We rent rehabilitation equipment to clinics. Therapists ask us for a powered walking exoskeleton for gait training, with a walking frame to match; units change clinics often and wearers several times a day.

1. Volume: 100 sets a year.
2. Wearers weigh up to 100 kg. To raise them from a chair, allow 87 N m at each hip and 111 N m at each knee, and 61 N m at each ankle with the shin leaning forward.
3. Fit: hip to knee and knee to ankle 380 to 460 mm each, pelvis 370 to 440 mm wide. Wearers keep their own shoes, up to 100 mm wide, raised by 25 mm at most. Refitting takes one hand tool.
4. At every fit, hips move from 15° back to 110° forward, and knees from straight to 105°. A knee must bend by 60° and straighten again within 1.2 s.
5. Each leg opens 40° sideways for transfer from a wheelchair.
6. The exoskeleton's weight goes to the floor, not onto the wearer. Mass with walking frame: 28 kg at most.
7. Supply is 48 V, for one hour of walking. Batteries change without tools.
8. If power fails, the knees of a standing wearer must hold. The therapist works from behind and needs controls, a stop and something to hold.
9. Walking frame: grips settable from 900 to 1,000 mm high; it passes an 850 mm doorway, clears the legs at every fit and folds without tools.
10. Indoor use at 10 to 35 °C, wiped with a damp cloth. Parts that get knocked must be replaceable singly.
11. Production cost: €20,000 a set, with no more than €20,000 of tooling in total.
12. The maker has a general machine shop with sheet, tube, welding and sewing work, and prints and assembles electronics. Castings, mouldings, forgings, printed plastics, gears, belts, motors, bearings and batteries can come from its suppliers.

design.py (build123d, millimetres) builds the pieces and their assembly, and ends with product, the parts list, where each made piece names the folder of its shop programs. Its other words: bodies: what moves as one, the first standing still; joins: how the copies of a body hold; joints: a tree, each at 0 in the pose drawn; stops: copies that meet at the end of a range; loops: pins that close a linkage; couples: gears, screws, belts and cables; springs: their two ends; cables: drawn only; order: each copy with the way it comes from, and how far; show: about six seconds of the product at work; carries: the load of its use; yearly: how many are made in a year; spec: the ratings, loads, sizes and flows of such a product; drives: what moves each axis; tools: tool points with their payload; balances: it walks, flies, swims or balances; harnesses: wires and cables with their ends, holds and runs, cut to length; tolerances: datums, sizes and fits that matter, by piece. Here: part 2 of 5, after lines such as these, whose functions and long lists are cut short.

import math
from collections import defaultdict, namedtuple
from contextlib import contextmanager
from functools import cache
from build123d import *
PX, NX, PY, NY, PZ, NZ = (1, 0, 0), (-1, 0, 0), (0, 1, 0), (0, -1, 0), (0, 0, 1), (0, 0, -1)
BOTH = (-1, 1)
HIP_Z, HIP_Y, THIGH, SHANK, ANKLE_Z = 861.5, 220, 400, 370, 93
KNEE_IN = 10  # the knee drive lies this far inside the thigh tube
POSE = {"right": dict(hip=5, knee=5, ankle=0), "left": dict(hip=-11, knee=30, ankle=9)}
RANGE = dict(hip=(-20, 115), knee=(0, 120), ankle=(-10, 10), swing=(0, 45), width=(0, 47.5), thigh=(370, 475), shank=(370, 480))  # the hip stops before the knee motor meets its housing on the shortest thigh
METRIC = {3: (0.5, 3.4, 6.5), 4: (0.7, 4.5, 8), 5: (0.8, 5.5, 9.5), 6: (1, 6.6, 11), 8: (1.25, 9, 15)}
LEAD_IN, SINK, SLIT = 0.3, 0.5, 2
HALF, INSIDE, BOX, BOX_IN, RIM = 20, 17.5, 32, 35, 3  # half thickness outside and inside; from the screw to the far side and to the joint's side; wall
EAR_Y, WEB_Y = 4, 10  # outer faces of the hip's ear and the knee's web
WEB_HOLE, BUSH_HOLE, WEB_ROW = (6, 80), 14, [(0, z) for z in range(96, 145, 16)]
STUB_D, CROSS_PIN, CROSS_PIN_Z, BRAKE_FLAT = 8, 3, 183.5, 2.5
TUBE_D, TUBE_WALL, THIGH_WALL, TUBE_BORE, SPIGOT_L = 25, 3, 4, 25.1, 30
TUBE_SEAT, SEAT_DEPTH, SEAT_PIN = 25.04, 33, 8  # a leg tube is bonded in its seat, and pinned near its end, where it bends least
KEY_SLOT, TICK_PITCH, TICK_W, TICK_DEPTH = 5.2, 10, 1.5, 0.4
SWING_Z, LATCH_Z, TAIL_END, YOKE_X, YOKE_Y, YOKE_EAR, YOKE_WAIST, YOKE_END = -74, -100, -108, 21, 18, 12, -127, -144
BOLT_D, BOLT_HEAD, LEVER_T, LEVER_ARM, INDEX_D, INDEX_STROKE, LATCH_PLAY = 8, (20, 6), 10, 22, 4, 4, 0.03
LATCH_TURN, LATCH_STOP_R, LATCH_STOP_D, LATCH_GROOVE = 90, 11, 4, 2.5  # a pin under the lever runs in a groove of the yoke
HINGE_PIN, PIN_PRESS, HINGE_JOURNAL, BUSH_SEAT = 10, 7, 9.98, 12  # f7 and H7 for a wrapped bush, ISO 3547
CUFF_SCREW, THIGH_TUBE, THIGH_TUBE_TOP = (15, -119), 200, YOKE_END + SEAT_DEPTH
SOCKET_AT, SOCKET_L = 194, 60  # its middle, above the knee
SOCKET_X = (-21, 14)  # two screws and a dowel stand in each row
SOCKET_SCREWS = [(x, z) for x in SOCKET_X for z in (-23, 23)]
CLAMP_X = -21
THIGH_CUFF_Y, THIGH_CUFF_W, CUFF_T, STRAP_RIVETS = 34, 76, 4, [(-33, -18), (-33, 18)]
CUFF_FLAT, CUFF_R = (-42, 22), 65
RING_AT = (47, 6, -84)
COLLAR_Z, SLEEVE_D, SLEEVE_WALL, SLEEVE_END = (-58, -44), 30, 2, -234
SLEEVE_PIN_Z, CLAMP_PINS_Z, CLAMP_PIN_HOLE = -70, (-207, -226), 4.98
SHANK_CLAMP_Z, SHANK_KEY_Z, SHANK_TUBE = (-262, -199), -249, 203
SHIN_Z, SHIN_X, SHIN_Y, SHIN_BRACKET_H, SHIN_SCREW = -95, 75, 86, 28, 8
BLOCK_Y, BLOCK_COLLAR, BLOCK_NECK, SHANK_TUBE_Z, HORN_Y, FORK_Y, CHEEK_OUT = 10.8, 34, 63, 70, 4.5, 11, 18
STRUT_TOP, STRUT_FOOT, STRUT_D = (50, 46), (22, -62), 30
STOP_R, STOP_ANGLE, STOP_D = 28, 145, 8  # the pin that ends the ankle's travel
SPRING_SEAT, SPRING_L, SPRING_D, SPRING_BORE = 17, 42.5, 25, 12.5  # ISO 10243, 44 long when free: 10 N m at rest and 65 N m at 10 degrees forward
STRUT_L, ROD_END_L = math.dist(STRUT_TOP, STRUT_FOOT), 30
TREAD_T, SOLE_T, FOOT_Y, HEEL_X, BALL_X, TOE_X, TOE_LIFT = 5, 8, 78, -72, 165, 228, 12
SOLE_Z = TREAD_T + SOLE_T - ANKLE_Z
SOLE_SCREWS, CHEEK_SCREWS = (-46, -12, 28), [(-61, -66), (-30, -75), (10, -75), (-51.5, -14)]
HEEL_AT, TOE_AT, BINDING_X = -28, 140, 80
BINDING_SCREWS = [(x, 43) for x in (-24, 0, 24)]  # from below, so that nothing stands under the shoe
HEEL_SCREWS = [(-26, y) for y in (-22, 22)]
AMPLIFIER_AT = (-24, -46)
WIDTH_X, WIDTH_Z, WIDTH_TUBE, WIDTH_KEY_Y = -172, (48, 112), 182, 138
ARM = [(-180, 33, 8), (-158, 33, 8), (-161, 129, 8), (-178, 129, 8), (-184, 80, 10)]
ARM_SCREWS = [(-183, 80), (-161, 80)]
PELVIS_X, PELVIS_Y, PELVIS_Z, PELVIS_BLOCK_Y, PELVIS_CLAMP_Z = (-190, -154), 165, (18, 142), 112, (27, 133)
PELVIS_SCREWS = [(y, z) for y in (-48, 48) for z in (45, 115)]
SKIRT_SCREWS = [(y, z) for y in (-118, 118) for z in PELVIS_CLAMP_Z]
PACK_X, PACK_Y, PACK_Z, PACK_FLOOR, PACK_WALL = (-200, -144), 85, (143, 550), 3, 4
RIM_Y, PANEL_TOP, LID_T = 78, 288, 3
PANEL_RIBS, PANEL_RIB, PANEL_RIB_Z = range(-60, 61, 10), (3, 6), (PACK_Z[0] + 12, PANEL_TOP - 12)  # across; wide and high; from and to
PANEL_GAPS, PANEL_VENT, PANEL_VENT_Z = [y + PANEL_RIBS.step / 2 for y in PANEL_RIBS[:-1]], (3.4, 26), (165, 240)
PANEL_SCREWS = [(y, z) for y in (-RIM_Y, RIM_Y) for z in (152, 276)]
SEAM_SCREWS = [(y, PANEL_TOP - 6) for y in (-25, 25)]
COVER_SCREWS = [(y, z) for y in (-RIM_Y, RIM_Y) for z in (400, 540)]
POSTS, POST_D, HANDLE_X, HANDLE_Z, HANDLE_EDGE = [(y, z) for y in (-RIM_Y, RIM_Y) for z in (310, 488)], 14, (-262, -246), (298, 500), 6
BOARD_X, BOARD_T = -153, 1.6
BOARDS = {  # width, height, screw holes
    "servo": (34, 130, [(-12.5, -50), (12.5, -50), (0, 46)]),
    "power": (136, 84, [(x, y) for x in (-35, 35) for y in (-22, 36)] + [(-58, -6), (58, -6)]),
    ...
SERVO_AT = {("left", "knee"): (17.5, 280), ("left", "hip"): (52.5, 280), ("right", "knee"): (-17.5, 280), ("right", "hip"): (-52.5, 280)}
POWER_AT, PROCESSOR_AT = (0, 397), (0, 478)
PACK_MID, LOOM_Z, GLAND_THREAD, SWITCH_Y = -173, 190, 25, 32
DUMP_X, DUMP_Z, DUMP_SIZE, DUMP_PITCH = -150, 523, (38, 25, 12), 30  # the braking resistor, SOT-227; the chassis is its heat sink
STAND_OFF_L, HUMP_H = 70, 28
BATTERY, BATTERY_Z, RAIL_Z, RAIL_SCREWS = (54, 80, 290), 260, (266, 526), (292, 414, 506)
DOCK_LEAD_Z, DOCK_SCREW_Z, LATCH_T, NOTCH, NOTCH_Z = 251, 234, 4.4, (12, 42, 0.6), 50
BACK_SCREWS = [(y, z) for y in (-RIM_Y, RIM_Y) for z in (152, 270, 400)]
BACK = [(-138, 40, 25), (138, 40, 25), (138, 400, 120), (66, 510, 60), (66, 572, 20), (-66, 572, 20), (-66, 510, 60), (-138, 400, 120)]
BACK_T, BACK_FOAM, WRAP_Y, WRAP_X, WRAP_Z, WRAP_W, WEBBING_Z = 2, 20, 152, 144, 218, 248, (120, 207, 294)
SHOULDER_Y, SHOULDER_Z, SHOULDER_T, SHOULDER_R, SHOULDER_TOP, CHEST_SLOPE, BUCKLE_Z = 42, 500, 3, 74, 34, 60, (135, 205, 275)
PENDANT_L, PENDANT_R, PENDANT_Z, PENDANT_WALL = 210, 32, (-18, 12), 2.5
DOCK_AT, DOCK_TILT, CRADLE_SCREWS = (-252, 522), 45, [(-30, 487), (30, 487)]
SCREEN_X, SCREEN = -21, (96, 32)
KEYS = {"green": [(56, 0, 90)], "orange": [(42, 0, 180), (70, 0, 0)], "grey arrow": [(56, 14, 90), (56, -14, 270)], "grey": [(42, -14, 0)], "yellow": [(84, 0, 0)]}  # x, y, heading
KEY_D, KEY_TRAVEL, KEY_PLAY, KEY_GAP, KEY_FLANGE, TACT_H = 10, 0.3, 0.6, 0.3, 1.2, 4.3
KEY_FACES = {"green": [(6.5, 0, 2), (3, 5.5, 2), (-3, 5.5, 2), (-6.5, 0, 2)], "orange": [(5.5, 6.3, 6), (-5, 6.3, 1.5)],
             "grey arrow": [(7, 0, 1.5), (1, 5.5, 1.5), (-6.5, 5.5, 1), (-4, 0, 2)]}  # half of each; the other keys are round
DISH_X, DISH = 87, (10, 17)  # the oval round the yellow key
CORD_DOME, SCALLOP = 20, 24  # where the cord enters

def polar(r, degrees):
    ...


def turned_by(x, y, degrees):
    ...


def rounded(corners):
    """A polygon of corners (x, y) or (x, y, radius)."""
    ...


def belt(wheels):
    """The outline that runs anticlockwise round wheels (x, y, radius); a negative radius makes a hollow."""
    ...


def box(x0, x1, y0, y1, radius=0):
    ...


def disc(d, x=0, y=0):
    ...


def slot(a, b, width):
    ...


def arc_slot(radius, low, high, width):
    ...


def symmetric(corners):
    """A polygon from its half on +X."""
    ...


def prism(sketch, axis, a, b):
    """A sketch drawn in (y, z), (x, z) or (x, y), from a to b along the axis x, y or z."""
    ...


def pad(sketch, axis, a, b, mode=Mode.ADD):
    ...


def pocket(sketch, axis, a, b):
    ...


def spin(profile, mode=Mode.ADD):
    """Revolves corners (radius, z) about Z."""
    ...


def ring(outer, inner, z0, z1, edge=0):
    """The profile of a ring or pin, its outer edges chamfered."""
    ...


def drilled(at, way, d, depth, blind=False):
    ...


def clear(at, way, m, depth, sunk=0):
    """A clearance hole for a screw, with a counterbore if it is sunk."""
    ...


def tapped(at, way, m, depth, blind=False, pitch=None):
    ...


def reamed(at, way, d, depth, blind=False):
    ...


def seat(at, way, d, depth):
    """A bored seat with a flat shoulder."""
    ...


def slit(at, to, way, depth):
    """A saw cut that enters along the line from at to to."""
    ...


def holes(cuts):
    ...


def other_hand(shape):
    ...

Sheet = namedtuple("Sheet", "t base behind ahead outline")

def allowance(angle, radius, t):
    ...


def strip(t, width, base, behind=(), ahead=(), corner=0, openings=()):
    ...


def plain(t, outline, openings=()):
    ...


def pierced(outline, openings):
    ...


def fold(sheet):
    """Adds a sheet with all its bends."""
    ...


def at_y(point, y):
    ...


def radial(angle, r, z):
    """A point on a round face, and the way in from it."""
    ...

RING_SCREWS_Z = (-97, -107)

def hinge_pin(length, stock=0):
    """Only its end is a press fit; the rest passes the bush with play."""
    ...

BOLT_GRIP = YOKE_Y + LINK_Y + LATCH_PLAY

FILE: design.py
LATCH_BOLT = [(0, -BOLT_GRIP - BOLT_HEAD[1]), (BOLT_HEAD[0] / 2, -BOLT_GRIP - BOLT_HEAD[1]), (BOLT_HEAD[0] / 2, -BOLT_GRIP - 0.6), (BOLT_HEAD[0] / 2 - 1, -BOLT_GRIP),
              (BOLT_D / 2 - 0.02, -BOLT_GRIP), (BOLT_D / 2 - 0.02, LEVER_T - 1), (BOLT_D / 2 - 1, LEVER_T), (0, LEVER_T)]
LATCH_PIN_CUTS = [drilled((0, -8, LEVER_T / 2), PY, CROSS_PIN, 16)]
LEVER_CUTS = [tapped((0, 0, LEVER_T), NZ, BOLT_D, LEVER_T), tapped((LEVER_ARM, 0, LEVER_T), NZ, 8, LEVER_T, pitch=1),
              reamed((LATCH_STOP_R, 0, LEVER_T), NZ, LATCH_STOP_D - 0.02, LEVER_T), *LATCH_PIN_CUTS]


@cache
def make_latch_bolt():
    """Its T-head lies across the link's fork; after a quarter turn it passes between the prongs"""
    with BuildPart() as piece:
        spin(LATCH_BOLT)
        pad(box(-BOLT_D / 2, BOLT_D / 2, -20, 20), "z", -50, 50, Mode.INTERSECT)
        holes(LATCH_PIN_CUTS)
    return piece.part


@cache
def make_latch_lever(drill=True):
    """Screwed on until the latch has no play, then drilled with the bolt and pinned. It turns only while the knob at its end is pulled."""
    with BuildPart() as piece:
        pad(belt([(0, 0, 8), (LEVER_ARM, 0, 8), (0, 0, 8), (-28, 0, 3)]), "z", LATCH_PLAY, LEVER_T)
        pocket(box(-40, -10, -10, 10), "z", 4, LEVER_T)
        holes(drill and LEVER_CUTS)
    return piece.part


@cache
def make_loom_ring():
    """Leads the loom past the swing hinge."""
    x, _, z = RING_AT
    with BuildPart() as piece:
        pad(rounded([(YOKE_X, -112), (YOKE_X + 4, -112), (YOKE_X + 4, z - 3, 4), (x - 13, z - 3), (x - 13, z + 3), (YOKE_X + 2, z + 3, 1), (YOKE_X, z - 3)]), "y", -6, 6)
        add(Pos(x, 0, z) * Solid.make_torus(14.5, 3.5))
        holes([clear((YOKE_X + 4, 0, z), NX, 3, 4) for z in RING_SCREWS_Z])
    return piece.part


# A sliding tube stands on Z from 0 to its length: the key slot's ends, the ticks and the cross pin.
Slider = namedtuple("Slider", "length wall slot ticks pin")
THIGH_KEY = SOCKET_AT - THIGH_TUBE_TOP + THIGH_TUBE
SHANK_KEY = SHANK_KEY_Z - SHANK_TUBE_Z
WIDTH_KEY = WIDTH_TUBE + WIDTH_KEY_Y - HIP_Y - HALF
THIGH_SLIDER = Slider(THIGH_TUBE, THIGH_WALL, [THIGH_KEY - v for v in RANGE["thigh"]], range(SOCKET_L, 165, TICK_PITCH), THIGH_TUBE - SEAT_PIN)
SHANK_SLIDER = Slider(SHANK_TUBE, TUBE_WALL, [SHANK_KEY + v for v in RANGE["shank"]], range(38, 150, TICK_PITCH), SEAT_PIN)
WIDTH_SLIDER = Slider(WIDTH_TUBE, TUBE_WALL, [WIDTH_KEY - v for v in RANGE["width"]], (), None)


def pin_cuts(tube):
    return [drilled((TUBE_D / 2, 0, tube.pin), NX, 5, TUBE_D)] if tube.pin else []


def slider(tube):
    spin(ring(TUBE_D, TUBE_D - 2 * tube.wall, 0, tube.length))
    pocket(slot(*[(0, z) for z in tube.slot], KEY_SLOT), "x", 0, TUBE_D)
    for s in BOTH if tube.ticks else ():
        pocket([box(-8, 8, z - TICK_W / 2, z + TICK_W / 2) for z in tube.ticks], "y", s * (TUBE_D / 2 - TICK_DEPTH), s * TUBE_D)
    holes(pin_cuts(tube))


@cache
def make_thigh_tube():
    with BuildPart() as piece:
        slider(THIGH_SLIDER)
    return piece.part


@cache
def make_shank_tube():
    with BuildPart() as piece:
        slider(SHANK_SLIDER)
    return piece.part


@cache
def make_width_tube():
    with BuildPart() as piece:
        slider(WIDTH_SLIDER)
    return piece.part


def clamp_screw(at, way, jaw, far, sunk=6):
    """An M6 screw across a slit: clear in the near jaw, tapped in the far one."""
    beyond = tuple(a + w * (jaw + SLIT / 2) for a, w in zip(at, way))
    return [clear(at, way, 6, jaw, sunk=sunk), tapped(beyond, way, 6, far - SLIT / 2)]


SOCKET_BASE = KNEE_IN + WEB_Y
SOCKET_CUTS = [reamed((0, 0, SOCKET_L / 2), NZ, TUBE_BORE, SOCKET_L), tapped((20, 0, 0), NX, 5, 9),
               *[tapped((x, SOCKET_BASE, z), NY, 5, 10, blind=True) for x, z in SOCKET_SCREWS],
               *[reamed((x, SOCKET_BASE, 0), NY, 5.98, 8, blind=True) for x in SOCKET_X],
               *[c for z in (-9, 9) for c in clamp_screw((CLAMP_X, -17, z), PY, 17, SOCKET_BASE)],
               slit((-29, 0, -SOCKET_L / 2), (-29, 0, SOCKET_L / 2), PX, 19)]


@cache
def make_thigh_socket(drill=True):
    with BuildPart() as piece:
        pad(rounded([(-29, SOCKET_BASE, 2), (-29, -17, 2), (20, -17, 12), (20, SOCKET_BASE, 2)]), "z", -SOCKET_L / 2, SOCKET_L / 2)
        holes(drill and SOCKET_CUTS)
    return piece.part


SPACER_CUTS = [clear((s * CUFF_SCREW[0], YOKE_Y, CUFF_SCREW[1]), PY, 5, THIGH_CUFF_Y - YOKE_Y) for s in BOTH]


@cache
def make_cuff_spacer(drill=True):
    with BuildPart() as piece:
        pad(box(-YOKE_X, YOKE_X, YOKE_WAIST, THIGH_TUBE_TOP, 5), "y", YOKE_Y, THIGH_CUFF_Y)
        holes(drill and SPACER_CUTS)
    return piece.part


CUFF_HOLES = [(s * CUFF_SCREW[0], 0) for s in BOTH]
RIVET_HOLES = [disc(4.2, *p) for p in STRAP_RIVETS]
THIGH_SHELL = strip(CUFF_T, THIGH_CUFF_W, CUFF_FLAT, ahead=[(90, CUFF_R - CUFF_T, 50)], corner=12, openings=[*[disc(5.5, *p) for p in CUFF_HOLES], *RIVET_HOLES])
THIGH_PAD = strip(8, THIGH_CUFF_W + 6, CUFF_FLAT, ahead=[(90, CUFF_R - CUFF_T - 8, 53)], corner=14, openings=[disc(11, *p) for p in CUFF_HOLES])
TAPE_T = 1
THIGH_TAPE = strip(TAPE_T, THIGH_CUFF_W - 10, (0, 45), behind=[(80, CUFF_R, 6)], corner=5)  # hook tape for the strap's free end
THIGH_STRAP = strip(2, 64, (-42, -23), behind=[(90, 38, 40), (90, 78, 51 + TAPE_T), (90, 38, 53), (45, CUFF_R + TAPE_T, 8)], corner=6, openings=RIVET_HOLES)


@cache
def make_thigh_shell():
    with BuildPart() as piece:
        fold(THIGH_SHELL)
    return piece.part


@cache
def make_thigh_pad():
    with BuildPart() as piece:
        fold(THIGH_PAD)
    return piece.part


@cache
def make_thigh_tape():
    with BuildPart() as piece:
        fold(THIGH_TAPE)
    return piece.part


@cache
def make_thigh_strap():
    with BuildPart() as piece:
        fold(THIGH_STRAP)
    return piece.part


HIP_PAD = plain(5, disc(76))


@cache
def make_hip_pad():
    with BuildPart() as piece:
        fold(HIP_PAD)
    return piece.part


# The clamp is tightened on the sleeve, both pin holes are reamed through the two in one pass, and they stay a pair.
SLEEVE_CUTS = [drilled((SLEEVE_D / 2, 0, SLEEVE_PIN_Z), NX, 5, SLEEVE_D), *[reamed((SLEEVE_D / 2 + LEAD_IN, 0, z), NX, CLAMP_PIN_HOLE, SLEEVE_WALL + 2) for z in CLAMP_PINS_Z]]


@cache
def make_shank_sleeve():
    with BuildPart() as piece:
        spin(ring(SLEEVE_D, SLEEVE_D - 2 * SLEEVE_WALL, SLEEVE_END, COLLAR_Z[0]))
        holes(SLEEVE_CUTS)
    return piece.part


LINER = [(8, -8), (9, -8), (9.4, -7), (9.4, 0), (12.9, 0), (12.9, 7), (12, 8), (10.5, 8), (8, 4)]  # guides the tube's top in the sleeve


@cache
def make_slide_liner():
    with BuildPart() as piece:
        spin(LINER)
    return piece.part


# The upper half stays clamped and pinned on the sleeve. A cross cut frees the lower half, whose screw alone is slackened to set the length.
SHANK_CLAMP_SCREWS, SHANK_CLAMP_X = (-216, SHANK_KEY_Z), 21
SHANK_CLAMP_CUTS = [seat((0, 0, SHANK_CLAMP_Z[1]), NZ, SLEEVE_D + 0.1, SHANK_CLAMP_Z[1] - SLEEVE_END),
                    reamed((0, 0, SHANK_CLAMP_Z[1]), NZ, TUBE_BORE, SHANK_CLAMP_Z[1] - SHANK_CLAMP_Z[0]), tapped((SHANK_CLAMP_X, 0, SHANK_KEY_Z), NX, 5, 10),
                    *[reamed((SHANK_CLAMP_X, 0, z), NX, CLAMP_PIN_HOLE, 7) for z in CLAMP_PINS_Z],
                    *[c for z in SHANK_CLAMP_SCREWS for c in clamp_screw((CLAMP_X - 1, -18, z), PY, 18, 18, sunk=7)],
                    slit((-30, 0, SHANK_CLAMP_Z[0]), (-30, 0, SHANK_CLAMP_Z[1]), PX, 20), slit((-30, -18, SLEEVE_END - 3), (-30, 18, SLEEVE_END - 3), PX, 23)]


@cache
def make_shank_clamp_right(drill=True):
    with BuildPart() as piece:
        pad(rounded([(-30, 18, 2), (-30, -18, 2), (SHANK_CLAMP_X, -18, 13), (SHANK_CLAMP_X, 18, 13)]), "z", *SHANK_CLAMP_Z)
        holes(drill and SHANK_CLAMP_CUTS)
    return piece.part


@cache
def make_shank_clamp_left(drill=True):
    return other_hand(make_shank_clamp_right(drill))


SHIN_BRACKET_CUTS = [seat((0, 0, SHIN_BRACKET_H / 2), NZ, SLEEVE_D + 0.1, SHIN_BRACKET_H + 0.5),
                     *[tapped((SHIN_X + 11, SHIN_Y, s * SHIN_SCREW), NX, 5, 11) for s in BOTH],
                     *clamp_screw((CLAMP_X - 1, -19, 0), PY, 19, 22, sunk=8),
                     slit((-30, 0, -SHIN_BRACKET_H / 2), (-30, 0, SHIN_BRACKET_H / 2), PX, 18)]


@cache
def make_shin_bracket(drill=True):
    """Clamps on the shank and reaches round to the front of the shin."""
    with BuildPart() as piece:
        pad(belt([(-28, 17, 2), (-28, -17, 2), (4, 0, 19), (SHIN_X - 49, SHIN_Y - 12, 60), (SHIN_X + 5.5, SHIN_Y + 12, 5.5), (SHIN_X - 54, SHIN_Y - 13, -54)]),
            "z", -SHIN_BRACKET_H / 2, SHIN_BRACKET_H / 2)
        holes(drill and SHIN_BRACKET_CUTS)
    return piece.part


SHIN_HOLES = [(0, s * SHIN_SCREW) for s in BOTH]
SHIN_SHELL = strip(3, 122, (-12, 12), *[[(90, 46, 20)]] * 2, corner=10, openings=[disc(5.5, *p) for p in SHIN_HOLES])
SHIN_PAD = strip(10, 130, (-12, 12), *[[(90, 36, 24)]] * 2, corner=14, openings=[slot(*SHIN_HOLES, 11)])
SHIN_TAPE = strip(TAPE_T, 38, (-12, 12), *[[(90, 49, 12)]] * 2, corner=5)  # hook tape for the calf straps' free ends
CALF_STRAP = strip(2, 52, (-12, 12), *[[(90, 49, 25)]] * 2, corner=6)


@cache
def make_shin_shell():
    with BuildPart() as piece:
        fold(SHIN_SHELL)
    return piece.part


@cache
def make_shin_pad():
    with BuildPart() as piece:
        fold(SHIN_PAD)
    return piece.part


@cache
def make_shin_tape():
    with BuildPart() as piece:
        fold(SHIN_TAPE)
    return piece.part


@cache
def make_calf_strap():
    with BuildPart() as piece:
        fold(CALF_STRAP)
    return piece.part


# ================================================================ Ankle and foot

BLOCK_TOP, HORN_OUT = SHANK_TUBE_Z + SEAT_DEPTH, 15.5
ANKLE_BLOCK_CUTS = [reamed((0, -BLOCK_Y, 0), PY, BUSH_SEAT, 2 * BLOCK_Y), tapped(at_y(STRUT_TOP, HORN_Y), PY, 6, HORN_OUT - HORN_Y),
                    seat((0, 0, BLOCK_TOP), NZ, TUBE_SEAT, SEAT_DEPTH), reamed((-BLOCK_COLLAR / 2 - LEAD_IN, 0, SHANK_TUBE_Z + SEAT_PIN), PX, 4.98, BLOCK_COLLAR + 1)]


@cache
def make_ankle_block_right(drill=True):
    with BuildPart() as piece:
        pad(rounded([(-13, BLOCK_NECK), (-13, 44, 8), (-34, 30, 10), (-39, 4, 8), (-8, -15, 12), (14, -13, 12), (16, 33, 8), (58, 38, 6), (58, 55, 6), (13, 55, 4), (13, BLOCK_NECK)]),
            "y", -BLOCK_Y, BLOCK_Y)
        pad(disc(14, *STRUT_TOP), "y", BLOCK_Y, HORN_OUT)
        neck = [(13, BLOCK_NECK - 4), (13, BLOCK_NECK, 6), (BLOCK_COLLAR / 2 + 1, BLOCK_NECK + 4.5), (BLOCK_COLLAR / 2 + 1, BLOCK_TOP)]
        add(prism(disc(BLOCK_COLLAR), "z", BLOCK_NECK - 1, BLOCK_TOP) & prism(symmetric(neck), "y", -BLOCK_COLLAR, BLOCK_COLLAR))
        pocket(box(30, 70, 20, 70), "y", -BLOCK_Y, HORN_Y)
        pocket(arc_slot(STOP_R, *(STOP_ANGLE + a for a in RANGE["ankle"]), STOP_D + 0.2), "y", -BLOCK_Y, BLOCK_Y)
        holes(drill and ANKLE_BLOCK_CUTS)
    return piece.part


@cache
def make_ankle_block_left(drill=True):
    return other_hand(make_ankle_block_right(drill))


FOOT_SIDE = [(-66, SOLE_Z), (36, SOLE_Z), (36, -40, 20), (20, 26, 14), (-38, 32, 12), (-66, -34, 20)]
FOOT_PINS = [((0, 0), HINGE_PIN), (polar(STOP_R, STOP_ANGLE), STOP_D), (STRUT_FOOT, 6)]
AMPLIFIER_SCREWS = [(AMPLIFIER_AT[0] + x, AMPLIFIER_AT[1] + z) for x, z in BOARDS["amplifier"][2]]
AMPLIFIER_Y = 7
STRUT_ROOM, STRUT_Y = [(10, -53, 5), (60, -62), (60, 30), (23, 30)], STRUT_D / 2 + 0.3
FOOT_BRACKET_CUTS = [*[reamed(at_y(p, FORK_Y), PY, d - 0.02, CHEEK_OUT - FORK_Y) for p, d in FOOT_PINS],
                     *[tapped(at_y(p, -FORK_Y), PY, 4, 10.5, blind=True) for p in CHEEK_SCREWS],
                     *[tapped(at_y(p, CHEEK_OUT), NY, 3, CHEEK_OUT - AMPLIFIER_Y) for p in AMPLIFIER_SCREWS],
                     *[tapped((x, 0, SOLE_Z), PZ, 5, 10) for x in SOLE_SCREWS]]
CHEEK_T = CHEEK_OUT - FORK_Y
CHEEK_CUTS = [*[reamed(at_y(p, -CHEEK_T / 2), PY, d + 0.02, CHEEK_T) for p, d in FOOT_PINS], *[clear(at_y(p, -CHEEK_T / 2), PY, 4, CHEEK_T) for p in CHEEK_SCREWS]]


@cache
def make_foot_bracket_right(drill=True):
    """The ankle's fork, with room for the strut and the amplifier."""
    with BuildPart() as piece:
        pad(rounded(FOOT_SIDE), "y", -FORK_Y, CHEEK_OUT)
        pocket(rounded([(-56, SOLE_Z + 10, 5.5), (60, SOLE_Z + 10), (60, 50), (-70, 50), (-70, -4), (-46, -4, 2), (-46, -20, 4), (-56, -30, 6)]), "y", -FORK_Y, FORK_Y)
        pocket(box(-70, -50, AMPLIFIER_AT[1] - 11, AMPLIFIER_AT[1] + 11), "y", -FORK_Y, AMPLIFIER_Y)  # the way in for both leads
        pocket(rounded(STRUT_ROOM), "y", FORK_Y, STRUT_Y)
        pad([disc(7, *p) for p in AMPLIFIER_SCREWS], "y", AMPLIFIER_Y, FORK_Y)
        holes(drill and FOOT_BRACKET_CUTS)
    return piece.part


@cache
def make_foot_bracket_left(drill=True):
    return other_hand(make_foot_bracket_right(drill))


@cache
def make_ankle_pin():
    with BuildPart() as piece:
        spin(hinge_pin(2 * CHEEK_OUT))
    return piece.part


@cache
def make_ankle_cheek_right(drill=True):
    with BuildPart() as piece:
        pad(rounded(FOOT_SIDE), "y", -CHEEK_T / 2, CHEEK_T / 2)
        pocket(rounded([(-50, -66, 6), (8, -66, 6), (12, -54, 4), *STRUT_ROOM[1:], (16, -16, 5), (-38, -16, 6), (-50, -32, 6)]), "y", FORK_Y + CHEEK_T / 2 - STRUT_Y, CHEEK_T / 2)
        holes(drill and CHEEK_CUTS)
    return piece.part


@cache
def make_ankle_cheek_left(drill=True):
    return other_hand(make_ankle_cheek_right(drill))


# The strut: Z from its foot pin toward the rod end. Its spring lies between shoulders of both the can and the rod
# The rod is turned in the rod end by a hole in its sleeve, 2 mm each way, which sets the rest angle by 3 degrees each way; a jam nut locks it.
# For light wearers the spring is changed for the medium or light one of the same size
SPRING_TOP = SPRING_SEAT + SPRING_L
STRUT_MOUTH, STRUT_THREAD, PISTON_R = SPRING_TOP + 9, 27, 9.4
STRUT_CAN = [(0, -6), (5, -6), (10.5, -1), (10.5, 8), (STRUT_D / 2, 14), (STRUT_D / 2, STRUT_MOUTH), (STRUT_THREAD / 2, STRUT_MOUTH), (STRUT_THREAD / 2, SPRING_TOP - 2),
             (STRUT_THREAD / 2 - 0.5, SPRING_TOP - 2), (STRUT_THREAD / 2 - 0.5, SPRING_SEAT), (PISTON_R + 0.1, SPRING_SEAT), (PISTON_R + 0.1, 5), (0, 5)]
STRUT_CAN_CUTS = [reamed((0, -10.8, 0), PY, 6.03, 22)]
STRUT_CAP = [(PISTON_R + 0.05, SPRING_TOP), (STRUT_THREAD / 2 - 0.7, SPRING_TOP), (STRUT_THREAD / 2, SPRING_TOP + 0.7), (STRUT_THREAD / 2, STRUT_MOUTH - 2),
             (STRUT_THREAD / 2 - 0.8, STRUT_MOUTH - 2), (STRUT_THREAD / 2 - 0.8, STRUT_MOUTH), (STRUT_D / 2, STRUT_MOUTH), (STRUT_D / 2, STRUT_MOUTH + 3), (PISTON_R + 0.05, STRUT_MOUTH + 3)]
STRUT_CAP_CUTS = [drilled((s * 12, 0, STRUT_MOUTH + 3), NZ, 2.5, 1.8, blind=True) for s in BOTH]  # for a pin spanner
ROD_END_Z, JAM_NUT_H = STRUT_L - ROD_END_L, 3
ROD_TIP, SLEEVE_TOP = 92.5, 76
STRUT_ROD = [(0, SPRING_SEAT - 3), (PISTON_R - 0.4, SPRING_SEAT - 3), (PISTON_R, SPRING_SEAT - 2.6), (PISTON_R, SPRING_SEAT), (6, SPRING_SEAT), (6, SPRING_SEAT + 5), (4.5, SPRING_SEAT + 7),
             (4.5, SPRING_TOP), (3, SPRING_TOP), (3, ROD_TIP - 0.7), (2.3, ROD_TIP), (0, ROD_TIP)]
SLEEVE_THREAD_Z = SPRING_TOP + 4
STRUT_SLEEVE = [(3, SPRING_TOP), (PISTON_R, SPRING_TOP), (PISTON_R, SLEEVE_TOP - 0.5), (PISTON_R - 0.5, SLEEVE_TOP), (3, SLEEVE_TOP)]  # screwed tight on the rod's shoulder
STRUT_SLEEVE_CUTS = [drilled((0, 0, SPRING_TOP), PZ, 6.2, SLEEVE_THREAD_Z - SPRING_TOP, blind=True),
                     *[drilled(*radial(a, PISTON_R, SLEEVE_TOP - 2.8), 2.5, 4, blind=True) for a in range(0, 360, 90)]]


@cache
def make_strut_can():
    with BuildPart() as piece:
        spin(STRUT_CAN)
        holes(STRUT_CAN_CUTS)
    return piece.part


@cache
def make_strut_cap():
    with BuildPart() as piece:
        spin(STRUT_CAP)
        holes(STRUT_CAP_CUTS)
    return piece.part


@cache
def make_strut_rod():
    with BuildPart() as piece:
        spin(STRUT_ROD)
    return piece.part


@cache
def make_strut_sleeve():
    with BuildPart() as piece:
        spin(STRUT_SLEEVE)
        holes(STRUT_SLEEVE_CUTS)
    return piece.part


def strut_squeeze(ankle):
    """How much shorter the strut is at an ankle angle."""
    return STRUT_L - math.dist(STRUT_TOP, turned_by(*STRUT_FOOT, ankle))


def spring_length(side):
    return SPRING_L - strut_squeeze(POSE[side]["ankle"])


@cache
def make_ankle_spring_right():
    with BuildPart() as piece:
        spin(ring(SPRING_D, SPRING_BORE, 0, spring_length("right")))
    return piece.part


@cache
def make_ankle_spring_left():
    with BuildPart() as piece:
        spin(ring(SPRING_D, SPRING_BORE, 0, spring_length("left")))
    return piece.part


# The foot's sheets: Y is zero on the foot's centre line.
SOLE_Y = 57
SOLE_EDGE = [(TOE_X, SOLE_Y, 46), (95, SOLE_Y, 200), (10, 44, 200), (HEEL_X, 44, 43)]
SOLE_TAB = [(-66, -26, 6), (-66, -FOOT_Y - CHEEK_OUT, 4), (36, -FOOT_Y - CHEEK_OUT, 4), (36, -SOLE_Y, 10), (TOE_X, -SOLE_Y, 46)]
TOE_R = 65
SOLE_POCKETS = [(-46, -2, -32, -14), (-64, -2, -9, 9), (-46, 160, 14, 32), (60, 160, -9, 9), (76, 160, -32, -14), (122, 160, -51, -37), (122, 160, 37, 51)]  # x from, to; y from, to
SOLE_POCKET_DEPTH, SOLE_POCKET_R = 6, 6  # the tread covers them; the plate stays solid where its tab leads the ankle's moment in


def sole(t, corners, radius, openings=()):
    toe = TOE_X - BALL_X - allowance(TOE_LIFT, radius, t)
    return Sheet(t, (HEEL_X - 5, BALL_X), (), [(TOE_LIFT, radius, toe)], pierced(rounded(corners), openings))


def sole_plate(hand):
    corners = [(x, hand * y, r) for x, y, r in SOLE_EDGE + [(HEEL_X, -14, 20)] + SOLE_TAB]
    return sole(SOLE_T, corners, TOE_R)


FLAP_W, FLAP_TUCK = 72, 22
SOLE_CUTS = [*[tapped((x, y, SOLE_T), NZ, 4, SOLE_T) for x, y in [(BINDING_X + x, s * y) for x, y in BINDING_SCREWS for s in BOTH] + [(HEEL_AT + x, y) for x, y in HEEL_SCREWS]],
             *[clear((x, -FOOT_Y, SOLE_T), NZ, 5, SOLE_T) for x in SOLE_SCREWS]]
TREAD = sole(TREAD_T, SOLE_EDGE + [(x, -y, r) for x, y, r in reversed(SOLE_EDGE)], TOE_R + SOLE_T,
             [box(BINDING_X - FLAP_W / 2 - 1, BINDING_X + FLAP_W / 2 + 1, s * (SOLE_Y - FLAP_TUCK - 1), s * 2 * SOLE_Y, 3) for s in BOTH])


@cache
def make_sole_plate_right():
    with BuildPart() as piece:
        fold(sole_plate(1))
        pocket([box(*sides, SOLE_POCKET_R) for sides in SOLE_POCKETS], "z", 0, SOLE_POCKET_DEPTH)
        holes(SOLE_CUTS)
    return piece.part


@cache
def make_sole_plate_left():
    return other_hand(make_sole_plate_right())


@cache
def make_tread():
    with BuildPart() as piece:
        fold(TREAD)
    return piece.part


SENSOR_PAD = plain(5, disc(46))  # the shoe stands on these two alone, 3 mm above the heel cup's floor


@cache
def make_sensor_pad():
    with BuildPart() as piece:
        fold(SENSOR_PAD)
    return piece.part


@cache
def make_heel_cup():
    with BuildPart() as piece:
        spin([(28, 0), (44, 0, 2), (46, 38, 1), (43, 38, 1), (41, 3, 2), (28, 3)])
        pad(rounded([(-60, -1), (-6, -1), (-10, 12, 6), (-34, 38, 10), (-60, 38)]), "y", -50, 50, Mode.INTERSECT)
        with Locations([(x, y, 3) for x, y in HEEL_SCREWS]):
            CounterSinkHole(METRIC[4][1] / 2, SUNK_HEAD / 2, 3, 90)
    return piece.part


# The binding: two soft flaps, tucked under the sole plate, fall open to let the shoe in from above. A ladder strap on the inner one runs through a ratchet on the outer one.
# It is drawn shut over a shoe 115 wide and 100 high; the ratchet takes in 55 mm more, or lets out 30.
FLAP_T, FLAP_RISE, FLAP_BEND, FLAP_SLOPE, FLAP_L, FLAP_EYE, LADDER_LIFT = 2, 48, 30, 45, 36, 18, 4.4
FLAP_FOOT = FLAP_T - SOLE_T - allowance(90, FLAP_T, FLAP_T)  # in the flat: where the tuck begins
FLAP_KNEE = FLAP_RISE + allowance(FLAP_SLOPE, FLAP_BEND, FLAP_T)
FLAP_EDGE = [(FLAP_FOOT - FLAP_TUCK, FLAP_W / 2, 3), (FLAP_KNEE + 4, FLAP_W / 2, 10), (FLAP_KNEE + FLAP_L, 20, 10)]
FOOT_BINDING = Sheet(FLAP_T, (FLAP_T - SOLE_T, FLAP_RISE), [(90, FLAP_T, FLAP_TUCK)], [(FLAP_SLOPE, FLAP_BEND, FLAP_L)],
                     pierced(rounded(FLAP_EDGE + [(x, -y, r) for x, y, r in reversed(FLAP_EDGE)]),
                             [disc(4.5, FLAP_KNEE + FLAP_EYE), *[disc(4.5, FLAP_FOOT - SOLE_Y + y, x) for x, y in BINDING_SCREWS]]))
BINDING_PAD = plain(4, box(-15, 15, -19, 19, 8), [disc(10)])
FLAP_UP, FLAP_OUT = Vector(0, *polar(1, 90 + FLAP_SLOPE)), Vector(0, *polar(1, FLAP_SLOPE))
FLAP_SEAT = Vector(0, SOLE_Y + FLAP_T - FLAP_BEND, FLAP_RISE) + FLAP_OUT * (FLAP_BEND + FLAP_T) + FLAP_UP * FLAP_EYE  # the outside of the inner flap, at its screw
CROWN_R = (FLAP_SEAT + FLAP_UP * (FLAP_L - FLAP_EYE)).Y / FLAP_OUT.Y


@cache
def make_foot_binding():
    with BuildPart() as piece:
        fold(FOOT_BINDING)
    return piece.part


@cache
def make_binding_pad():
    with BuildPart() as piece:
        fold(BINDING_PAD)
    return piece.part


# ================================================================ Pelvis and backpack

ARM_T = HALF + EAR_Y
HIP_ARM_CUTS = [*[reamed((WIDTH_X, -ARM_T / 2, z), PY, TUBE_BORE, ARM_T) for z in WIDTH_Z], *[clear(at_y(p, -ARM_T / 2), PY, 6, ARM_T) for p in ARM_SCREWS]]


@cache
def make_hip_arm(drill=True):
    with BuildPart() as piece:
        pad(belt(ARM), "y", -ARM_T / 2, ARM_T / 2)
        holes(drill and HIP_ARM_CUTS)
    return piece.part


PELVIS_WEB = 5
PELVIS_CUTS = [*[reamed((WIDTH_X, s * PELVIS_Y, z), (0, -s, 0), TUBE_BORE, PELVIS_Y - PELVIS_BLOCK_Y) for s in BOTH for z in WIDTH_Z],
               *[c for s in BOTH for z in PELVIS_CLAMP_Z for c in clamp_screw((PELVIS_X[0], s * WIDTH_KEY_Y, z), PX, 18, 18, sunk=7)],
               *[tapped((PELVIS_X[0], s * WIDTH_KEY_Y, WIDTH_Z[1]), PX, 5, 7) for s in BOTH],
               *[tapped((PELVIS_X[0], y, z), PX, 4, 9, blind=True) for y, z in SKIRT_SCREWS],
               *[clear((PELVIS_X[1], y, z), NX, 6, PELVIS_WEB) for y, z in PELVIS_SCREWS],
               *[slit((WIDTH_X, s * PELVIS_BLOCK_Y, z), (WIDTH_X, s * PELVIS_Y, z), way, 20) for s in BOTH for z, way in zip(PELVIS_Z, (PZ, NZ))]]


@cache
def make_pelvis_bar(drill=True):
    """A flanged web between two clamps for the width tubes."""
    with BuildPart() as piece:
        pad(box(-PELVIS_Y, PELVIS_Y, *PELVIS_Z, 5), "x", *PELVIS_X)
        pocket(box(-PELVIS_BLOCK_Y, PELVIS_BLOCK_Y, 0, 200), "x", PELVIS_X[0], WIDTH_X + 2)
        pocket(box(-PELVIS_BLOCK_Y, PELVIS_BLOCK_Y, PELVIS_Z[0] + 6, PELVIS_Z[1] - 6, 8), "x", PELVIS_X[0], PELVIS_X[1] - PELVIS_WEB)
        pocket([box(s * 120, s * 157, 66, 94, 8) for s in BOTH], "x", PELVIS_X[0], PELVIS_X[1] - PELVIS_WEB)
        holes(drill and PELVIS_CUTS)
    return piece.part


@cache
def make_pelvis_cover():
    """Closes the pelvis bar behind, and reaches down over the wearer's seat."""
    x, top = PELVIS_X[0], PELVIS_Z[1]
    with BuildPart() as piece:
        pad(rounded([(x - 2.5, top), (x - 2.5, 14, 30), (x + 14, -36, 10), (-146, -36), (-146, PELVIS_Z[0] - 1), (x, PELVIS_Z[0] - 1), (x, top)]), "y", -124, 124)
        pocket(rounded([(x, PELVIS_Z[0] + 1), (x, 14, 27.5), (x + 15.8, -33.5, 7.5), (-140, -33.5), (-140, PELVIS_Z[0] + 1)]), "y", -121.5, 121.5)
        pad([box(y - 1, y + 1, 28, top - 10) for y in (-40, 0, 40)], "x", x, x + 4)
        holes([clear((x, y, z), NX, 4, 3) for y, z in SKIRT_SCREWS])
    return piece.part


def board_screws(name, at):
    """Seen from behind, a board's X runs along the trunk's -Y."""
    return [(at[0] - x, at[1] + y) for x, y in BOARDS[name][2]]


BOARD_SCREWS = [*[p for at in SERVO_AT.values() for p in board_screws("servo", at)], *board_screws("power", POWER_AT), *board_screws("processor", PROCESSOR_AT)]
HUMP_SCREWS = [(y, z) for y, z in board_screws("processor", PROCESSOR_AT) if z < PROCESSOR_AT[1]]
DUMP_SCREWS = [(s * DUMP_PITCH / 2, DUMP_Z) for s in BOTH]

CHASSIS_CUTS = [*[tapped((PACK_X[1], y, z), NX, 3, PACK_X[1] - BOARD_X) for y, z in BOARD_SCREWS],
                *[tapped((PACK_X[1], y, z), NX, 4, PACK_X[1] - DUMP_X) for y, z in DUMP_SCREWS],
                *[tapped((PACK_X[1], y, z), NX, 6, PACK_X[1] - PELVIS_X[1]) for y, z in PELVIS_SCREWS],
                *[tapped((PACK_X[1], y, z), NX, 4, 8, blind=True) for y, z in BACK_SCREWS],
                *[tapped((PACK_X[0], y, z), PX, 4, 8, blind=True) for y, z in PANEL_SCREWS + COVER_SCREWS],
                *[tapped((PACK_X[0], y, z), PX, 6, 16, blind=True) for y, z in POSTS],
                *[drilled((PACK_MID, s * SWITCH_Y, PACK_Z[1]), NZ, 16, PACK_WALL) for s in BOTH],
                *[c for s in BOTH for c in (
                    tapped((PACK_MID, s * RIM_Y, PACK_Z[1]), NZ, 4, 8, blind=True),
                    tapped((PACK_MID, s * PACK_Y, LOOM_Z), (0, -s, 0), GLAND_THREAD, PACK_WALL, pitch=1.5),
                    drilled((PACK_MID, s * PACK_Y, DOCK_LEAD_Z), (0, -s, 0), BUSH_HOLE, 13),
                    *[tapped((PACK_MID + x, s * PACK_Y, DOCK_SCREW_Z), (0, -s, 0), 4, 8) for x in (-10, 10)],
                    *[tapped((PACK_MID, s * PACK_Y, z), (0, -s, 0), 4, 13) for z in RAIL_SCREWS])]]


@cache
def make_chassis(drill=True):
    """The backpack's tub; its walls swell where screws go in."""
    thin, thick, roof = PACK_Y - PACK_WALL, PACK_Y - 13, PACK_Z[1] - PACK_WALL
    swell = lambda z0, z1: [(thin, z0 - 12, 9), (thick, z0, 3), (thick, z1, 3), (thin, z1 + 12, 9)]
    with BuildPart() as piece:
        pad(box(-PACK_Y, PACK_Y, *PACK_Z, 3), "x", PACK_X[0], PELVIS_X[1])
        pad(box(-PACK_Y, PACK_Y, 30, PACK_Z[1], 3), "x", PELVIS_X[1], PACK_X[1])
        pocket(symmetric([(thick - 2, PACK_Z[0] + PACK_WALL, 9), (thin, 168, 9), (thin, 212, 9), (thin - 2, 218, 3), (thin - 2, 236, 9), *swell(246, 320)[1:], *swell(392, 422), *swell(480, 500)[:2], (thick, roof, 9)]),
               "x", PACK_X[0], PACK_X[1] - PACK_FLOOR)
        pad([*[disc(7, *p) for p in BOARD_SCREWS], *[slot(a, b, 7) for a in BOARD_SCREWS for b in BOARD_SCREWS if a < b and math.dist(a, b) < 12]], "x", BOARD_X, PACK_X[1] - PACK_FLOOR)
        pad(symmetric([(21, DUMP_Z - 13, 3), (21, roof, 13), (36, roof), (36, PACK_Z[1])]), "x", DUMP_X, PACK_X[1] - PACK_FLOOR)
        pocket(box(-20, 20, 45, 125, 10), "x", *PACK_X)
        holes(drill and CHASSIS_CUTS)
    return piece.part


PANEL_CUTS = [clear((PACK_X[0] - LID_T, y, z), PX, m, LID_T) for m, spots in ((4, PANEL_SCREWS), (3, SEAM_SCREWS)) for y, z in spots]


@cache
def make_ribbed_panel(drill=True):
    """Vents and cools the servo boards."""
    x = PACK_X[0] - LID_T
    with BuildPart() as piece:
        pad(box(-PACK_Y, PACK_Y, PACK_Z[0], PANEL_TOP, 3), "x", x, PACK_X[0])
        pad([slot(*[(y, z) for z in PANEL_RIB_Z], PANEL_RIB[0]) for y in PANEL_RIBS], "x", x - PANEL_RIB[1], x)
        pocket([slot((y, z), (y, z + PANEL_VENT[1]), PANEL_VENT[0]) for y in PANEL_GAPS for z in PANEL_VENT_Z], "x", x, PACK_X[0])
        holes(drill and PANEL_CUTS)
    return piece.part


LEAD_GLAND, HUMP_X, HUMP_SUNK = (-216, 36, 385), PACK_X[0] - LID_T - HUMP_H, 3


@cache
def make_rear_cover():
    x, low, top = PACK_X[0] - LID_T, LEAD_GLAND[2], HUMP_X
    hump = lambda depth, inset, lift: Plane.YZ.offset(x - depth) * symmetric([(60 - inset, low + lift, 12), (68 - inset, 545 - inset, 12)])
    with BuildPart() as piece:
        loft([hump(0, 0, 0), hump(HUMP_H, 8, 0)])
        fillet(piece.faces().sort_by(Axis.X)[0].edges(), 5)
        pad(box(-PACK_Y, PACK_Y, PANEL_TOP + 0.5, PACK_Z[1], 3), "x", x, PACK_X[0])
        loft([hump(-LID_T, 2, 5), hump(HUMP_H - LID_T, 10, 5)], mode=Mode.SUBTRACT)
        pad([disc(56, 0, 462), slot((-26, 412), (26, 412), 11)], "x", top - 1.5, top + 1)  # lands for the maker's plates
        pocket([slot((22, z), (42, z), 2) for z in range(488, 504, 5)], "x", top, top + LID_T)  # for the beeper's sound, under the cradle
        pad([disc(12, *p) for p in HUMP_SCREWS], "x", top + 2, BOARD_X - BOARD_T - STAND_OFF_L)
        pocket([slot((y, z), (1.2 * y, z), POST_D + 1) for y, z in POSTS], "x", x, PACK_X[0])
        pad(box(-34, 34, PANEL_TOP - 12, PANEL_TOP + 8, 3), "x", PACK_X[0], PACK_X[0] + 7.5)  # a lip under the ribbed panel
        holes([*[clear((x, y, z), PX, 4, LID_T) for y, z in COVER_SCREWS], *[drilled((PACK_X[0], y, z), PX, 2.3, 8) for y, z in SEAM_SCREWS], drilled(LEAD_GLAND, PZ, 10, 6),
               *[clear((top, y, z), PX, 3, 8, sunk=HUMP_SUNK) for y, z in HUMP_SCREWS]])
    return piece.part


HANDLE_OUTSIDE = [(0, HANDLE_Z[0] + 6, 300), (90, HANDLE_Z[0] - 4, 16), (96, 400, 300), (91, HANDLE_Z[1] + 3, 14)]
HANDLE_INSIDE = [(0, HANDLE_Z[0] + 28, 300), (68, HANDLE_Z[0] + 20, 16), (74, 400, 300), (69, HANDLE_Z[1] - 26, 16)]
HANDLE_CUTS = [*[clear((HANDLE_X[0], y, z), PX, 6, HANDLE_X[1] - HANDLE_X[0], sunk=6) for y, z in POSTS],
               *[tapped((HANDLE_X[0], y, z), PX, 4, 8, blind=True) for y, z in CRADLE_SCREWS]]


@cache
def make_handle_frame(drill=True):
    with BuildPart() as piece:
        pad(pierced(symmetric(HANDLE_OUTSIDE), [symmetric(HANDLE_INSIDE)]), "x", *HANDLE_X)
        fillet([e for f in piece.faces().filter_by(Axis.X) if f.area > 5000 for e in f.edges()], HANDLE_EDGE)
        holes(drill and HANDLE_CUTS)
    return piece.part


HANDLE_POST = ring(POST_D, 6.6, 0, PACK_X[0] - HANDLE_X[1], 0.5)


@cache
def make_handle_post():
    with BuildPart() as piece:
        spin(HANDLE_POST)
    return piece.part


# The battery: Y is zero on the chassis' side, Z at its underside.
RAIL_NECK, RAIL_HEAD, RAIL_T = 10, 18, 6
RAIL_CUTS = [clear((0, -RAIL_T, z - BATTERY_Z), PY, 4, RAIL_T, sunk=2.5) for z in RAIL_SCREWS]
BATTERY_SCREWS, NOSE_AT, SHELL_WALL, DRAFT = [(-20, 126), (-66, 126)], (6, -43), 2.5, 1
SHUT_OFF, NOSE_ROOM = 3.5, 26  # edges where the mould's halves shut on each other lean so many degrees; the notch's width at the rim
GATE_ROOM = 0.6  # the gate is on the rim that faces the other half's notch, so far from the cell pack


def rail_section(play=0):
    return symmetric([(RAIL_NECK / 2 + play, play), (RAIL_NECK / 2 + play, play - RAIL_T / 2), (RAIL_HEAD / 2 + play, play - RAIL_T / 2), (RAIL_HEAD / 2 + play, -RAIL_T - play)])


@cache
def make_battery_rail(drill=True):
    with BuildPart() as piece:
        pad(rail_section(), "z", *(z - BATTERY_Z for z in RAIL_Z))
        holes(drill and RAIL_CUTS)
    return piece.part


def drafted(sketch, x0, x1, lean=DRAFT):
    """A sketch in (y, z) that narrows from x0 to x1."""
    face = Plane.YZ.offset(x0) * sketch
    return Solid.extrude_taper(face if x1 > x0 else -face, (x1 - x0, 0, 0), lean)


def battery_hull(wall=0):
    half, wide, high = BATTERY[0] / 2 - wall, BATTERY[1] - wall, BATTERY[2] / 2 - wall
    hull = drafted(box(-wide, -RAIL_T - 0.25 - wall, -high, high, 6 - wall), 0, half)
    return hull.fillet(4 - wall, hull.faces().sort_by(Axis.X)[-1].edges())


def rail_hook(play=False):
    """The hook that rides on the rail; with play, the room for the rail."""
    neck, head, end = RAIL_NECK / 2 + 0.25, RAIL_HEAD / 2 + 0.25, BATTERY[2] / 2 - 10
    hook = [(neck, -0.2), (head + SHELL_WALL, -0.35), (head + SHELL_WALL, -RAIL_T - 1), (0, -RAIL_T - 1), (0, -RAIL_T - 0.25), (head, -RAIL_T - 0.15), (head, -2.75), (neck, -2.65)]
    return prism(rounded([(0, 0.3), hook[0], (head + 1, -1.5), (head + 1, -RAIL_T - 1), (0, -RAIL_T - 1)] if play else hook), "z", -end, end) & drafted(box(-20, 20, -end, end), 0, 20, SHUT_OFF)


def nose_notch():
    return drafted(box(NOSE_AT[1] - NOSE_ROOM / 2, NOSE_AT[1] + NOSE_ROOM / 2, -BATTERY[2] / 2 - SHELL_WALL, -100), 0, 2 * NOSE_AT[0], SHUT_OFF)


def thumb_notches():
    """On the inner edge of each face."""
    half = BATTERY[0] / 2
    return [drafted(box(-RAIL_T - NOTCH[0], 0, s * NOTCH_Z - NOTCH[1] / 2, s * NOTCH_Z + NOTCH[1] / 2, 1), half, half - NOTCH[2]) for s in BOTH]


def screw_wells():
    return [drafted(disc(7.4, y, s * z), BATTERY[0] / 2, floor) for y, z in BATTERY_SCREWS for s, floor in ((1, SHELL_WALL), (-1, 8))]


@cache
def make_battery_shell():
    """Half of a case; the other half is the same, turned end for end. Z is zero at its middle."""
    with BuildPart() as piece:
        add([battery_hull(), rail_hook()])
        add([battery_hull(SHELL_WALL), nose_notch(), *thumb_notches()], mode=Mode.SUBTRACT)
        add([drafted(disc(11, y, s * z), BATTERY[0] / 2 - 1, 0) for y, z in BATTERY_SCREWS for s in BOTH])
        add(screw_wells(), mode=Mode.SUBTRACT)
        pocket([disc(d, y, s * z) for y, z in BATTERY_SCREWS for s, d in ((1, 3.4), (-1, 2.3))], "x", 0, 10)
    return piece.part


@cache
def make_battery_latch():
    """A turn button over the battery's top."""
    with BuildPart() as piece:
        pad(belt([(0, 0, 6.5), (0, -20, 5)]), "z", 0, LATCH_T)
        pad(slot((0, -10), (0, -21), 3), "z", LATCH_T, 10)
        holes([drilled((0, 0, 0), PZ, 5.3, LATCH_T)])
    return piece.part


def on_dock(along, out):
    """A point of the side view, from the middle of the controller's seat."""
    x, z = turned_by(along, out, DOCK_TILT)
    return DOCK_AT[0] + x, DOCK_AT[1] + z


DOCK_OUT = at_y(turned_by(0, 1, DOCK_TILT), 0)
MAGNET_Y, CRADLE_X = 25, HANDLE_X[0] - 4


@cache
def make_cradle():
    top = HANDLE_Z[1] + 3
    with BuildPart() as piece:
        pad(rounded([(*on_dock(-37, 9), 1), (*on_dock(-33, 9), 1), on_dock(-33, 0), (*on_dock(24, 0), 2), (-240, top, 3), (HANDLE_X[0], top), (HANDLE_X[0], 481), (CRADLE_X, 481, 1),
                     (CRADLE_X, 493), (*on_dock(-37, -3), 1)]), "y", -45, 45)
        holes([*[clear((CRADLE_X, y, z), PX, 4, 4) for y, z in CRADLE_SCREWS],
               *[drilled(at_y(DOCK_AT, s * MAGNET_Y), tuple(-v for v in DOCK_OUT), 12.2, 3) for s in BOTH]])
    return piece.part


# ================================================================ Hand controller

def pendant_outline(inset=0):
    x, r = PENDANT_L / 2 - PENDANT_R, PENDANT_R - inset
    return belt([(x, 0, r), (0, 829, -800 - inset), (-x, 0, r), (0, -829, -800 - inset)])


PENDANT_LEAD = (-PENDANT_L / 2, 0, -7)


def pendant_shell(z, edge):
    """Adds a hollow half of the case, and gives its outside."""
    def hull(wall):
        block = prism(pendant_outline(wall), "z", 0, z - math.copysign(wall, z))
        return block.fillet(edge - wall, [e for e in block.edges() if abs(e.center().Z) > abs(z) - wall - 0.01])

    add(hull(0) - hull(PENDANT_WALL))
    return hull(0)


def key_face(kind, grown=0):
    if kind not in KEY_FACES:
        return disc(KEY_D + 2 * grown)
    face = rounded(KEY_FACES[kind] + [(x, -y, r) for x, y, r in reversed(KEY_FACES[kind]) if y])
    return Face(face.outer_wire().offset_2d(grown)) if grown else face


@cache
def make_controller_front():
    top, (w, h), end, dome = PENDANT_Z[1], SCREEN, PENDANT_LEAD[0], CORD_DOME / 2
    window = lambda grown, z: Plane.XY.offset(z) * box(SCREEN_X - w / 2 - grown, SCREEN_X + w / 2 + grown, -h / 2 - grown, h / 2 + grown, 2 + grown)
    oval = lambda grown, z: Face(Wire([Edge.make_ellipse(DISH[0] + grown, DISH[1] + grown, Plane((DISH_X, 0, z)))]))
    with BuildPart() as piece:
        outside = pendant_shell(top, 6)
        pad([disc(7, *p) for p in BOARDS["keypad"][2]], "z", 0, top - 2)
        add(outside & prism(disc(SCALLOP + 2 * PENDANT_WALL, end), "z", 0, top))
        pocket(disc(SCALLOP, end), "z", PENDANT_WALL, top)
        revolve(rounded([(end - 1, 0), (end + 1 + dome, 0), (end + 1 + dome, dome, dome - 1), (end - 1, dome)]), Axis.X, 180)
        loft([window(0, top - PENDANT_WALL), window(2, top)], mode=Mode.SUBTRACT)
        loft([oval(-1.5, top - 1), oval(0, top)], mode=Mode.SUBTRACT)
        pocket([Pos(x, y) * Rot(0, 0, angle) * key_face(kind, KEY_GAP) for kind, spots in KEYS.items() for x, y, angle in spots], "z", top - PENDANT_WALL, top)
        holes([drilled((*p, 0), PZ, 2.3, 8) for p in BOARDS["keypad"][2]])
    return piece.part


@cache
def make_controller_back():
    low = PENDANT_Z[0]
    with BuildPart() as piece:
        pendant_shell(low, 8)
        pad([disc(10, *p) for p in BOARDS["keypad"][2]], "z", low + 2, -BOARD_T)
        pad([disc(16, s * MAGNET_Y) for s in BOTH], "z", low + 2, low + 5)
        pad(symmetric([(CORD_DOME / 2, low + 3, 8), (CORD_DOME / 2, 0)]), "x", PENDANT_LEAD[0] - 1, PENDANT_LEAD[0] + 4)
        holes([*[clear((*p, low), PZ, 3, -low, sunk=-low - 3.6) for p in BOARDS["keypad"][2]],
               *[drilled((s * MAGNET_Y, 0, low), PZ, 12.2, 3) for s in BOTH], drilled((PENDANT_LEAD[0] - 1, 0, PENDANT_LEAD[2]), PX, 10, 8)])
    return piece.part


@cache
def make_key(kind):
    top = PENDANT_Z[1] - PENDANT_WALL - KEY_PLAY
    with BuildPart() as piece:
        pad(key_face(kind), "z", top, top + 5)
        fillet(piece.faces().sort_by(Axis.Z)[-1].edges(), 0.9)
        pad(key_face(kind, KEY_FLANGE), "z", top - KEY_FLANGE, top)
        pad(disc(5), "z", TACT_H, top)
    return piece.part


# ================================================================ Boards

def board(name):
    w, h, screws = BOARDS[name]
    pad(pierced(box(-w / 2, w / 2, -h / 2, h / 2), [disc(3.2, *p) for p in screws]), "z", 0, BOARD_T)


@cache
def make_servo_board():
    with BuildPart() as piece:
        board("servo")
    return piece.part


@cache
def make_power_board():
    with BuildPart() as piece:
        board("power")
    return piece.part


@cache
def make_processor_board():
    with BuildPart() as piece:
        board("processor")
    return piece.part


@cache
def make_keypad_board():
    with BuildPart() as piece:
        board("keypad")
    return piece.part


@cache
def make_amplifier_board():
    with BuildPart() as piece:
        board("amplifier")
    return piece.part


# ================================================================ Body harness, closed as it is worn

WEBBING_Y = 124
BACK_BOARD = plain(BACK_T, rounded(BACK), [*[disc(4.5, *p) for p in BACK_SCREWS], box(-50, 50, 190, 470, 25),
                                           *[slot((s * WEBBING_Y, z - 25), (s * WEBBING_Y, z + 25), 5) for s in BOTH for z in WEBBING_Z]])
BACK_PAD = plain(BACK_FOAM, rounded(BACK), [disc(15, *p) for p in BACK_SCREWS])
CLOTH_T, PAD_T, SEAM = 1, 10, 6
BACK_FACE = PACK_X[1] + BACK_T + BACK_FOAM + CLOTH_T
LUMBAR_PAD = plain(PAD_T, box(-36, 36, -48, 48, 14))
SACRAL_PAD = plain(PAD_T, box(-112, 112, -38, 38, 16))
CUSHIONS = {"back": (rounded(BACK), BACK_T + BACK_FOAM, 0), "lumbar": (LUMBAR_PAD.outline, PAD_T, SEAM), "sacral": (SACRAL_PAD.outline, PAD_T, SEAM)}  # outline, height, seam
PELVIC_FLAP = plain(3, box(-135, 135, -50, 50, 42))
SIDE_WEBBING = strip(1.5, 50, (WEBBING_Y - 24, WRAP_Y - 10), ahead=[(90, 10, 150)], corner=1)
TORSO_FLAP = strip(3, WRAP_W, (-20, WRAP_X - 110), ahead=[(90, 107, WRAP_Y - 112)], corner=30)
FLAP_LINING = strip(4, WRAP_W - 16, (-12, WRAP_X - 110), ahead=[(90, 103, WRAP_Y - 120)], corner=24)
FRONT_WEBBING = plain(1.5, box(-40, 40, -25, 25, 1))
SHOULDER_DROP = (WRAP_X - BACK_FACE - 2 * SHOULDER_R - SHOULDER_T - SHOULDER_TOP) / math.cos(math.radians(CHEST_SLOPE))
SHOULDER_STRAP = strip(SHOULDER_T, 48, (-70, 0), corner=8,
                       ahead=[(90, SHOULDER_R, SHOULDER_TOP), (CHEST_SLOPE, SHOULDER_R, SHOULDER_DROP), (90 - CHEST_SLOPE, SHOULDER_R, 50)])
SHOULDER_PAD = strip(6, 54, (-20, 0), ahead=[(90, SHOULDER_R - 6, SHOULDER_TOP), (CHEST_SLOPE, SHOULDER_R - 6, SHOULDER_DROP)], corner=12)
STRAP_RAIL = plain(3, slot((6, 0), (SHOULDER_DROP - 6, 0), 6))  # the piping that the chest strap sits on
CHEST_STRAP = plain(1.5, box(-SHOULDER_Y - 6, SHOULDER_Y + 6, -10, 10, 1))


def cushion(name, grown=0):
    """A pad's form on its plate; without a flat seam the plate lies lower."""
    outline, high, seam = CUSHIONS[name]
    size, floor = outline.bounding_box(), grown if seam else grown - 10
    block = prism(Face(outline.outer_wire().offset_2d(grown)) if grown else outline, "z", floor, high + grown)
    block = block.fillet(4 + grown, block.faces().sort_by(Axis.Z)[-1].edges())
    form = (block + prism(box(size.min.X - 30, size.max.X + 30, size.min.Y - 30, size.max.Y + 30), "z", -20, floor)).solid()
    return form.fillet(3 - grown, [edge for face in form.faces() for foot in face.inner_wires() for edge in foot.edges()])


def upholster(name):
    """Cloth drawn over a pad, with a seam all round where it is sewn on flat."""
    outline, high, _ = CUSHIONS[name]
    size = outline.bounding_box()
    add(cushion(name, CLOTH_T))
    add(cushion(name), mode=Mode.SUBTRACT)
    add(prism(box(size.min.X - SEAM, size.max.X + SEAM, size.min.Y - SEAM, size.max.Y + SEAM), "z", 0, 2 * high), mode=Mode.INTERSECT)


@cache
def make_back_board():
    with BuildPart() as piece:
        fold(BACK_BOARD)
    return piece.part


@cache
def make_back_pad():
    with BuildPart() as piece:
        fold(BACK_PAD)
    return piece.part


@cache
def make_back_cover():
    with BuildPart() as piece:
        upholster("back")
    return piece.part


@cache
def make_lumbar_cover():
    with BuildPart() as piece:
        upholster("lumbar")
    return piece.part


@cache
def make_sacral_cover():
    with BuildPart() as piece:
        upholster("sacral")
    return piece.part


@cache
def make_flap_lining():
    with BuildPart() as piece:
        fold(FLAP_LINING)
    return piece.part


@cache
def make_shoulder_pad():
    with BuildPart() as piece:
        fold(SHOULDER_PAD)
    return piece.part


@cache
def make_lumbar_pad():
    with BuildPart() as piece:
        fold(LUMBAR_PAD)
    return piece.part


@cache
def make_sacral_pad():
    with BuildPart() as piece:
        fold(SACRAL_PAD)
    return piece.part


@cache
def make_pelvic_flap():
    with BuildPart() as piece:
        fold(PELVIC_FLAP)
    return piece.part


@cache
def make_side_webbing():
    with BuildPart() as piece:
        fold(SIDE_WEBBING)
    return piece.part


@cache
def make_torso_flap():
    with BuildPart() as piece:
        fold(TORSO_FLAP)
    return piece.part


@cache
def make_front_webbing():
    with BuildPart() as piece:
        fold(FRONT_WEBBING)
    return piece.part


@cache
def make_strap_rail():
    with BuildPart() as piece:
        fold(STRAP_RAIL)
    return piece.part


@cache
def make_chest_strap():
    with BuildPart() as piece:
        fold(CHEST_STRAP)
    return piece.part


@cache
def make_shoulder_strap():
    with BuildPart() as piece:
        fold(SHOULDER_STRAP)
    return piece.part
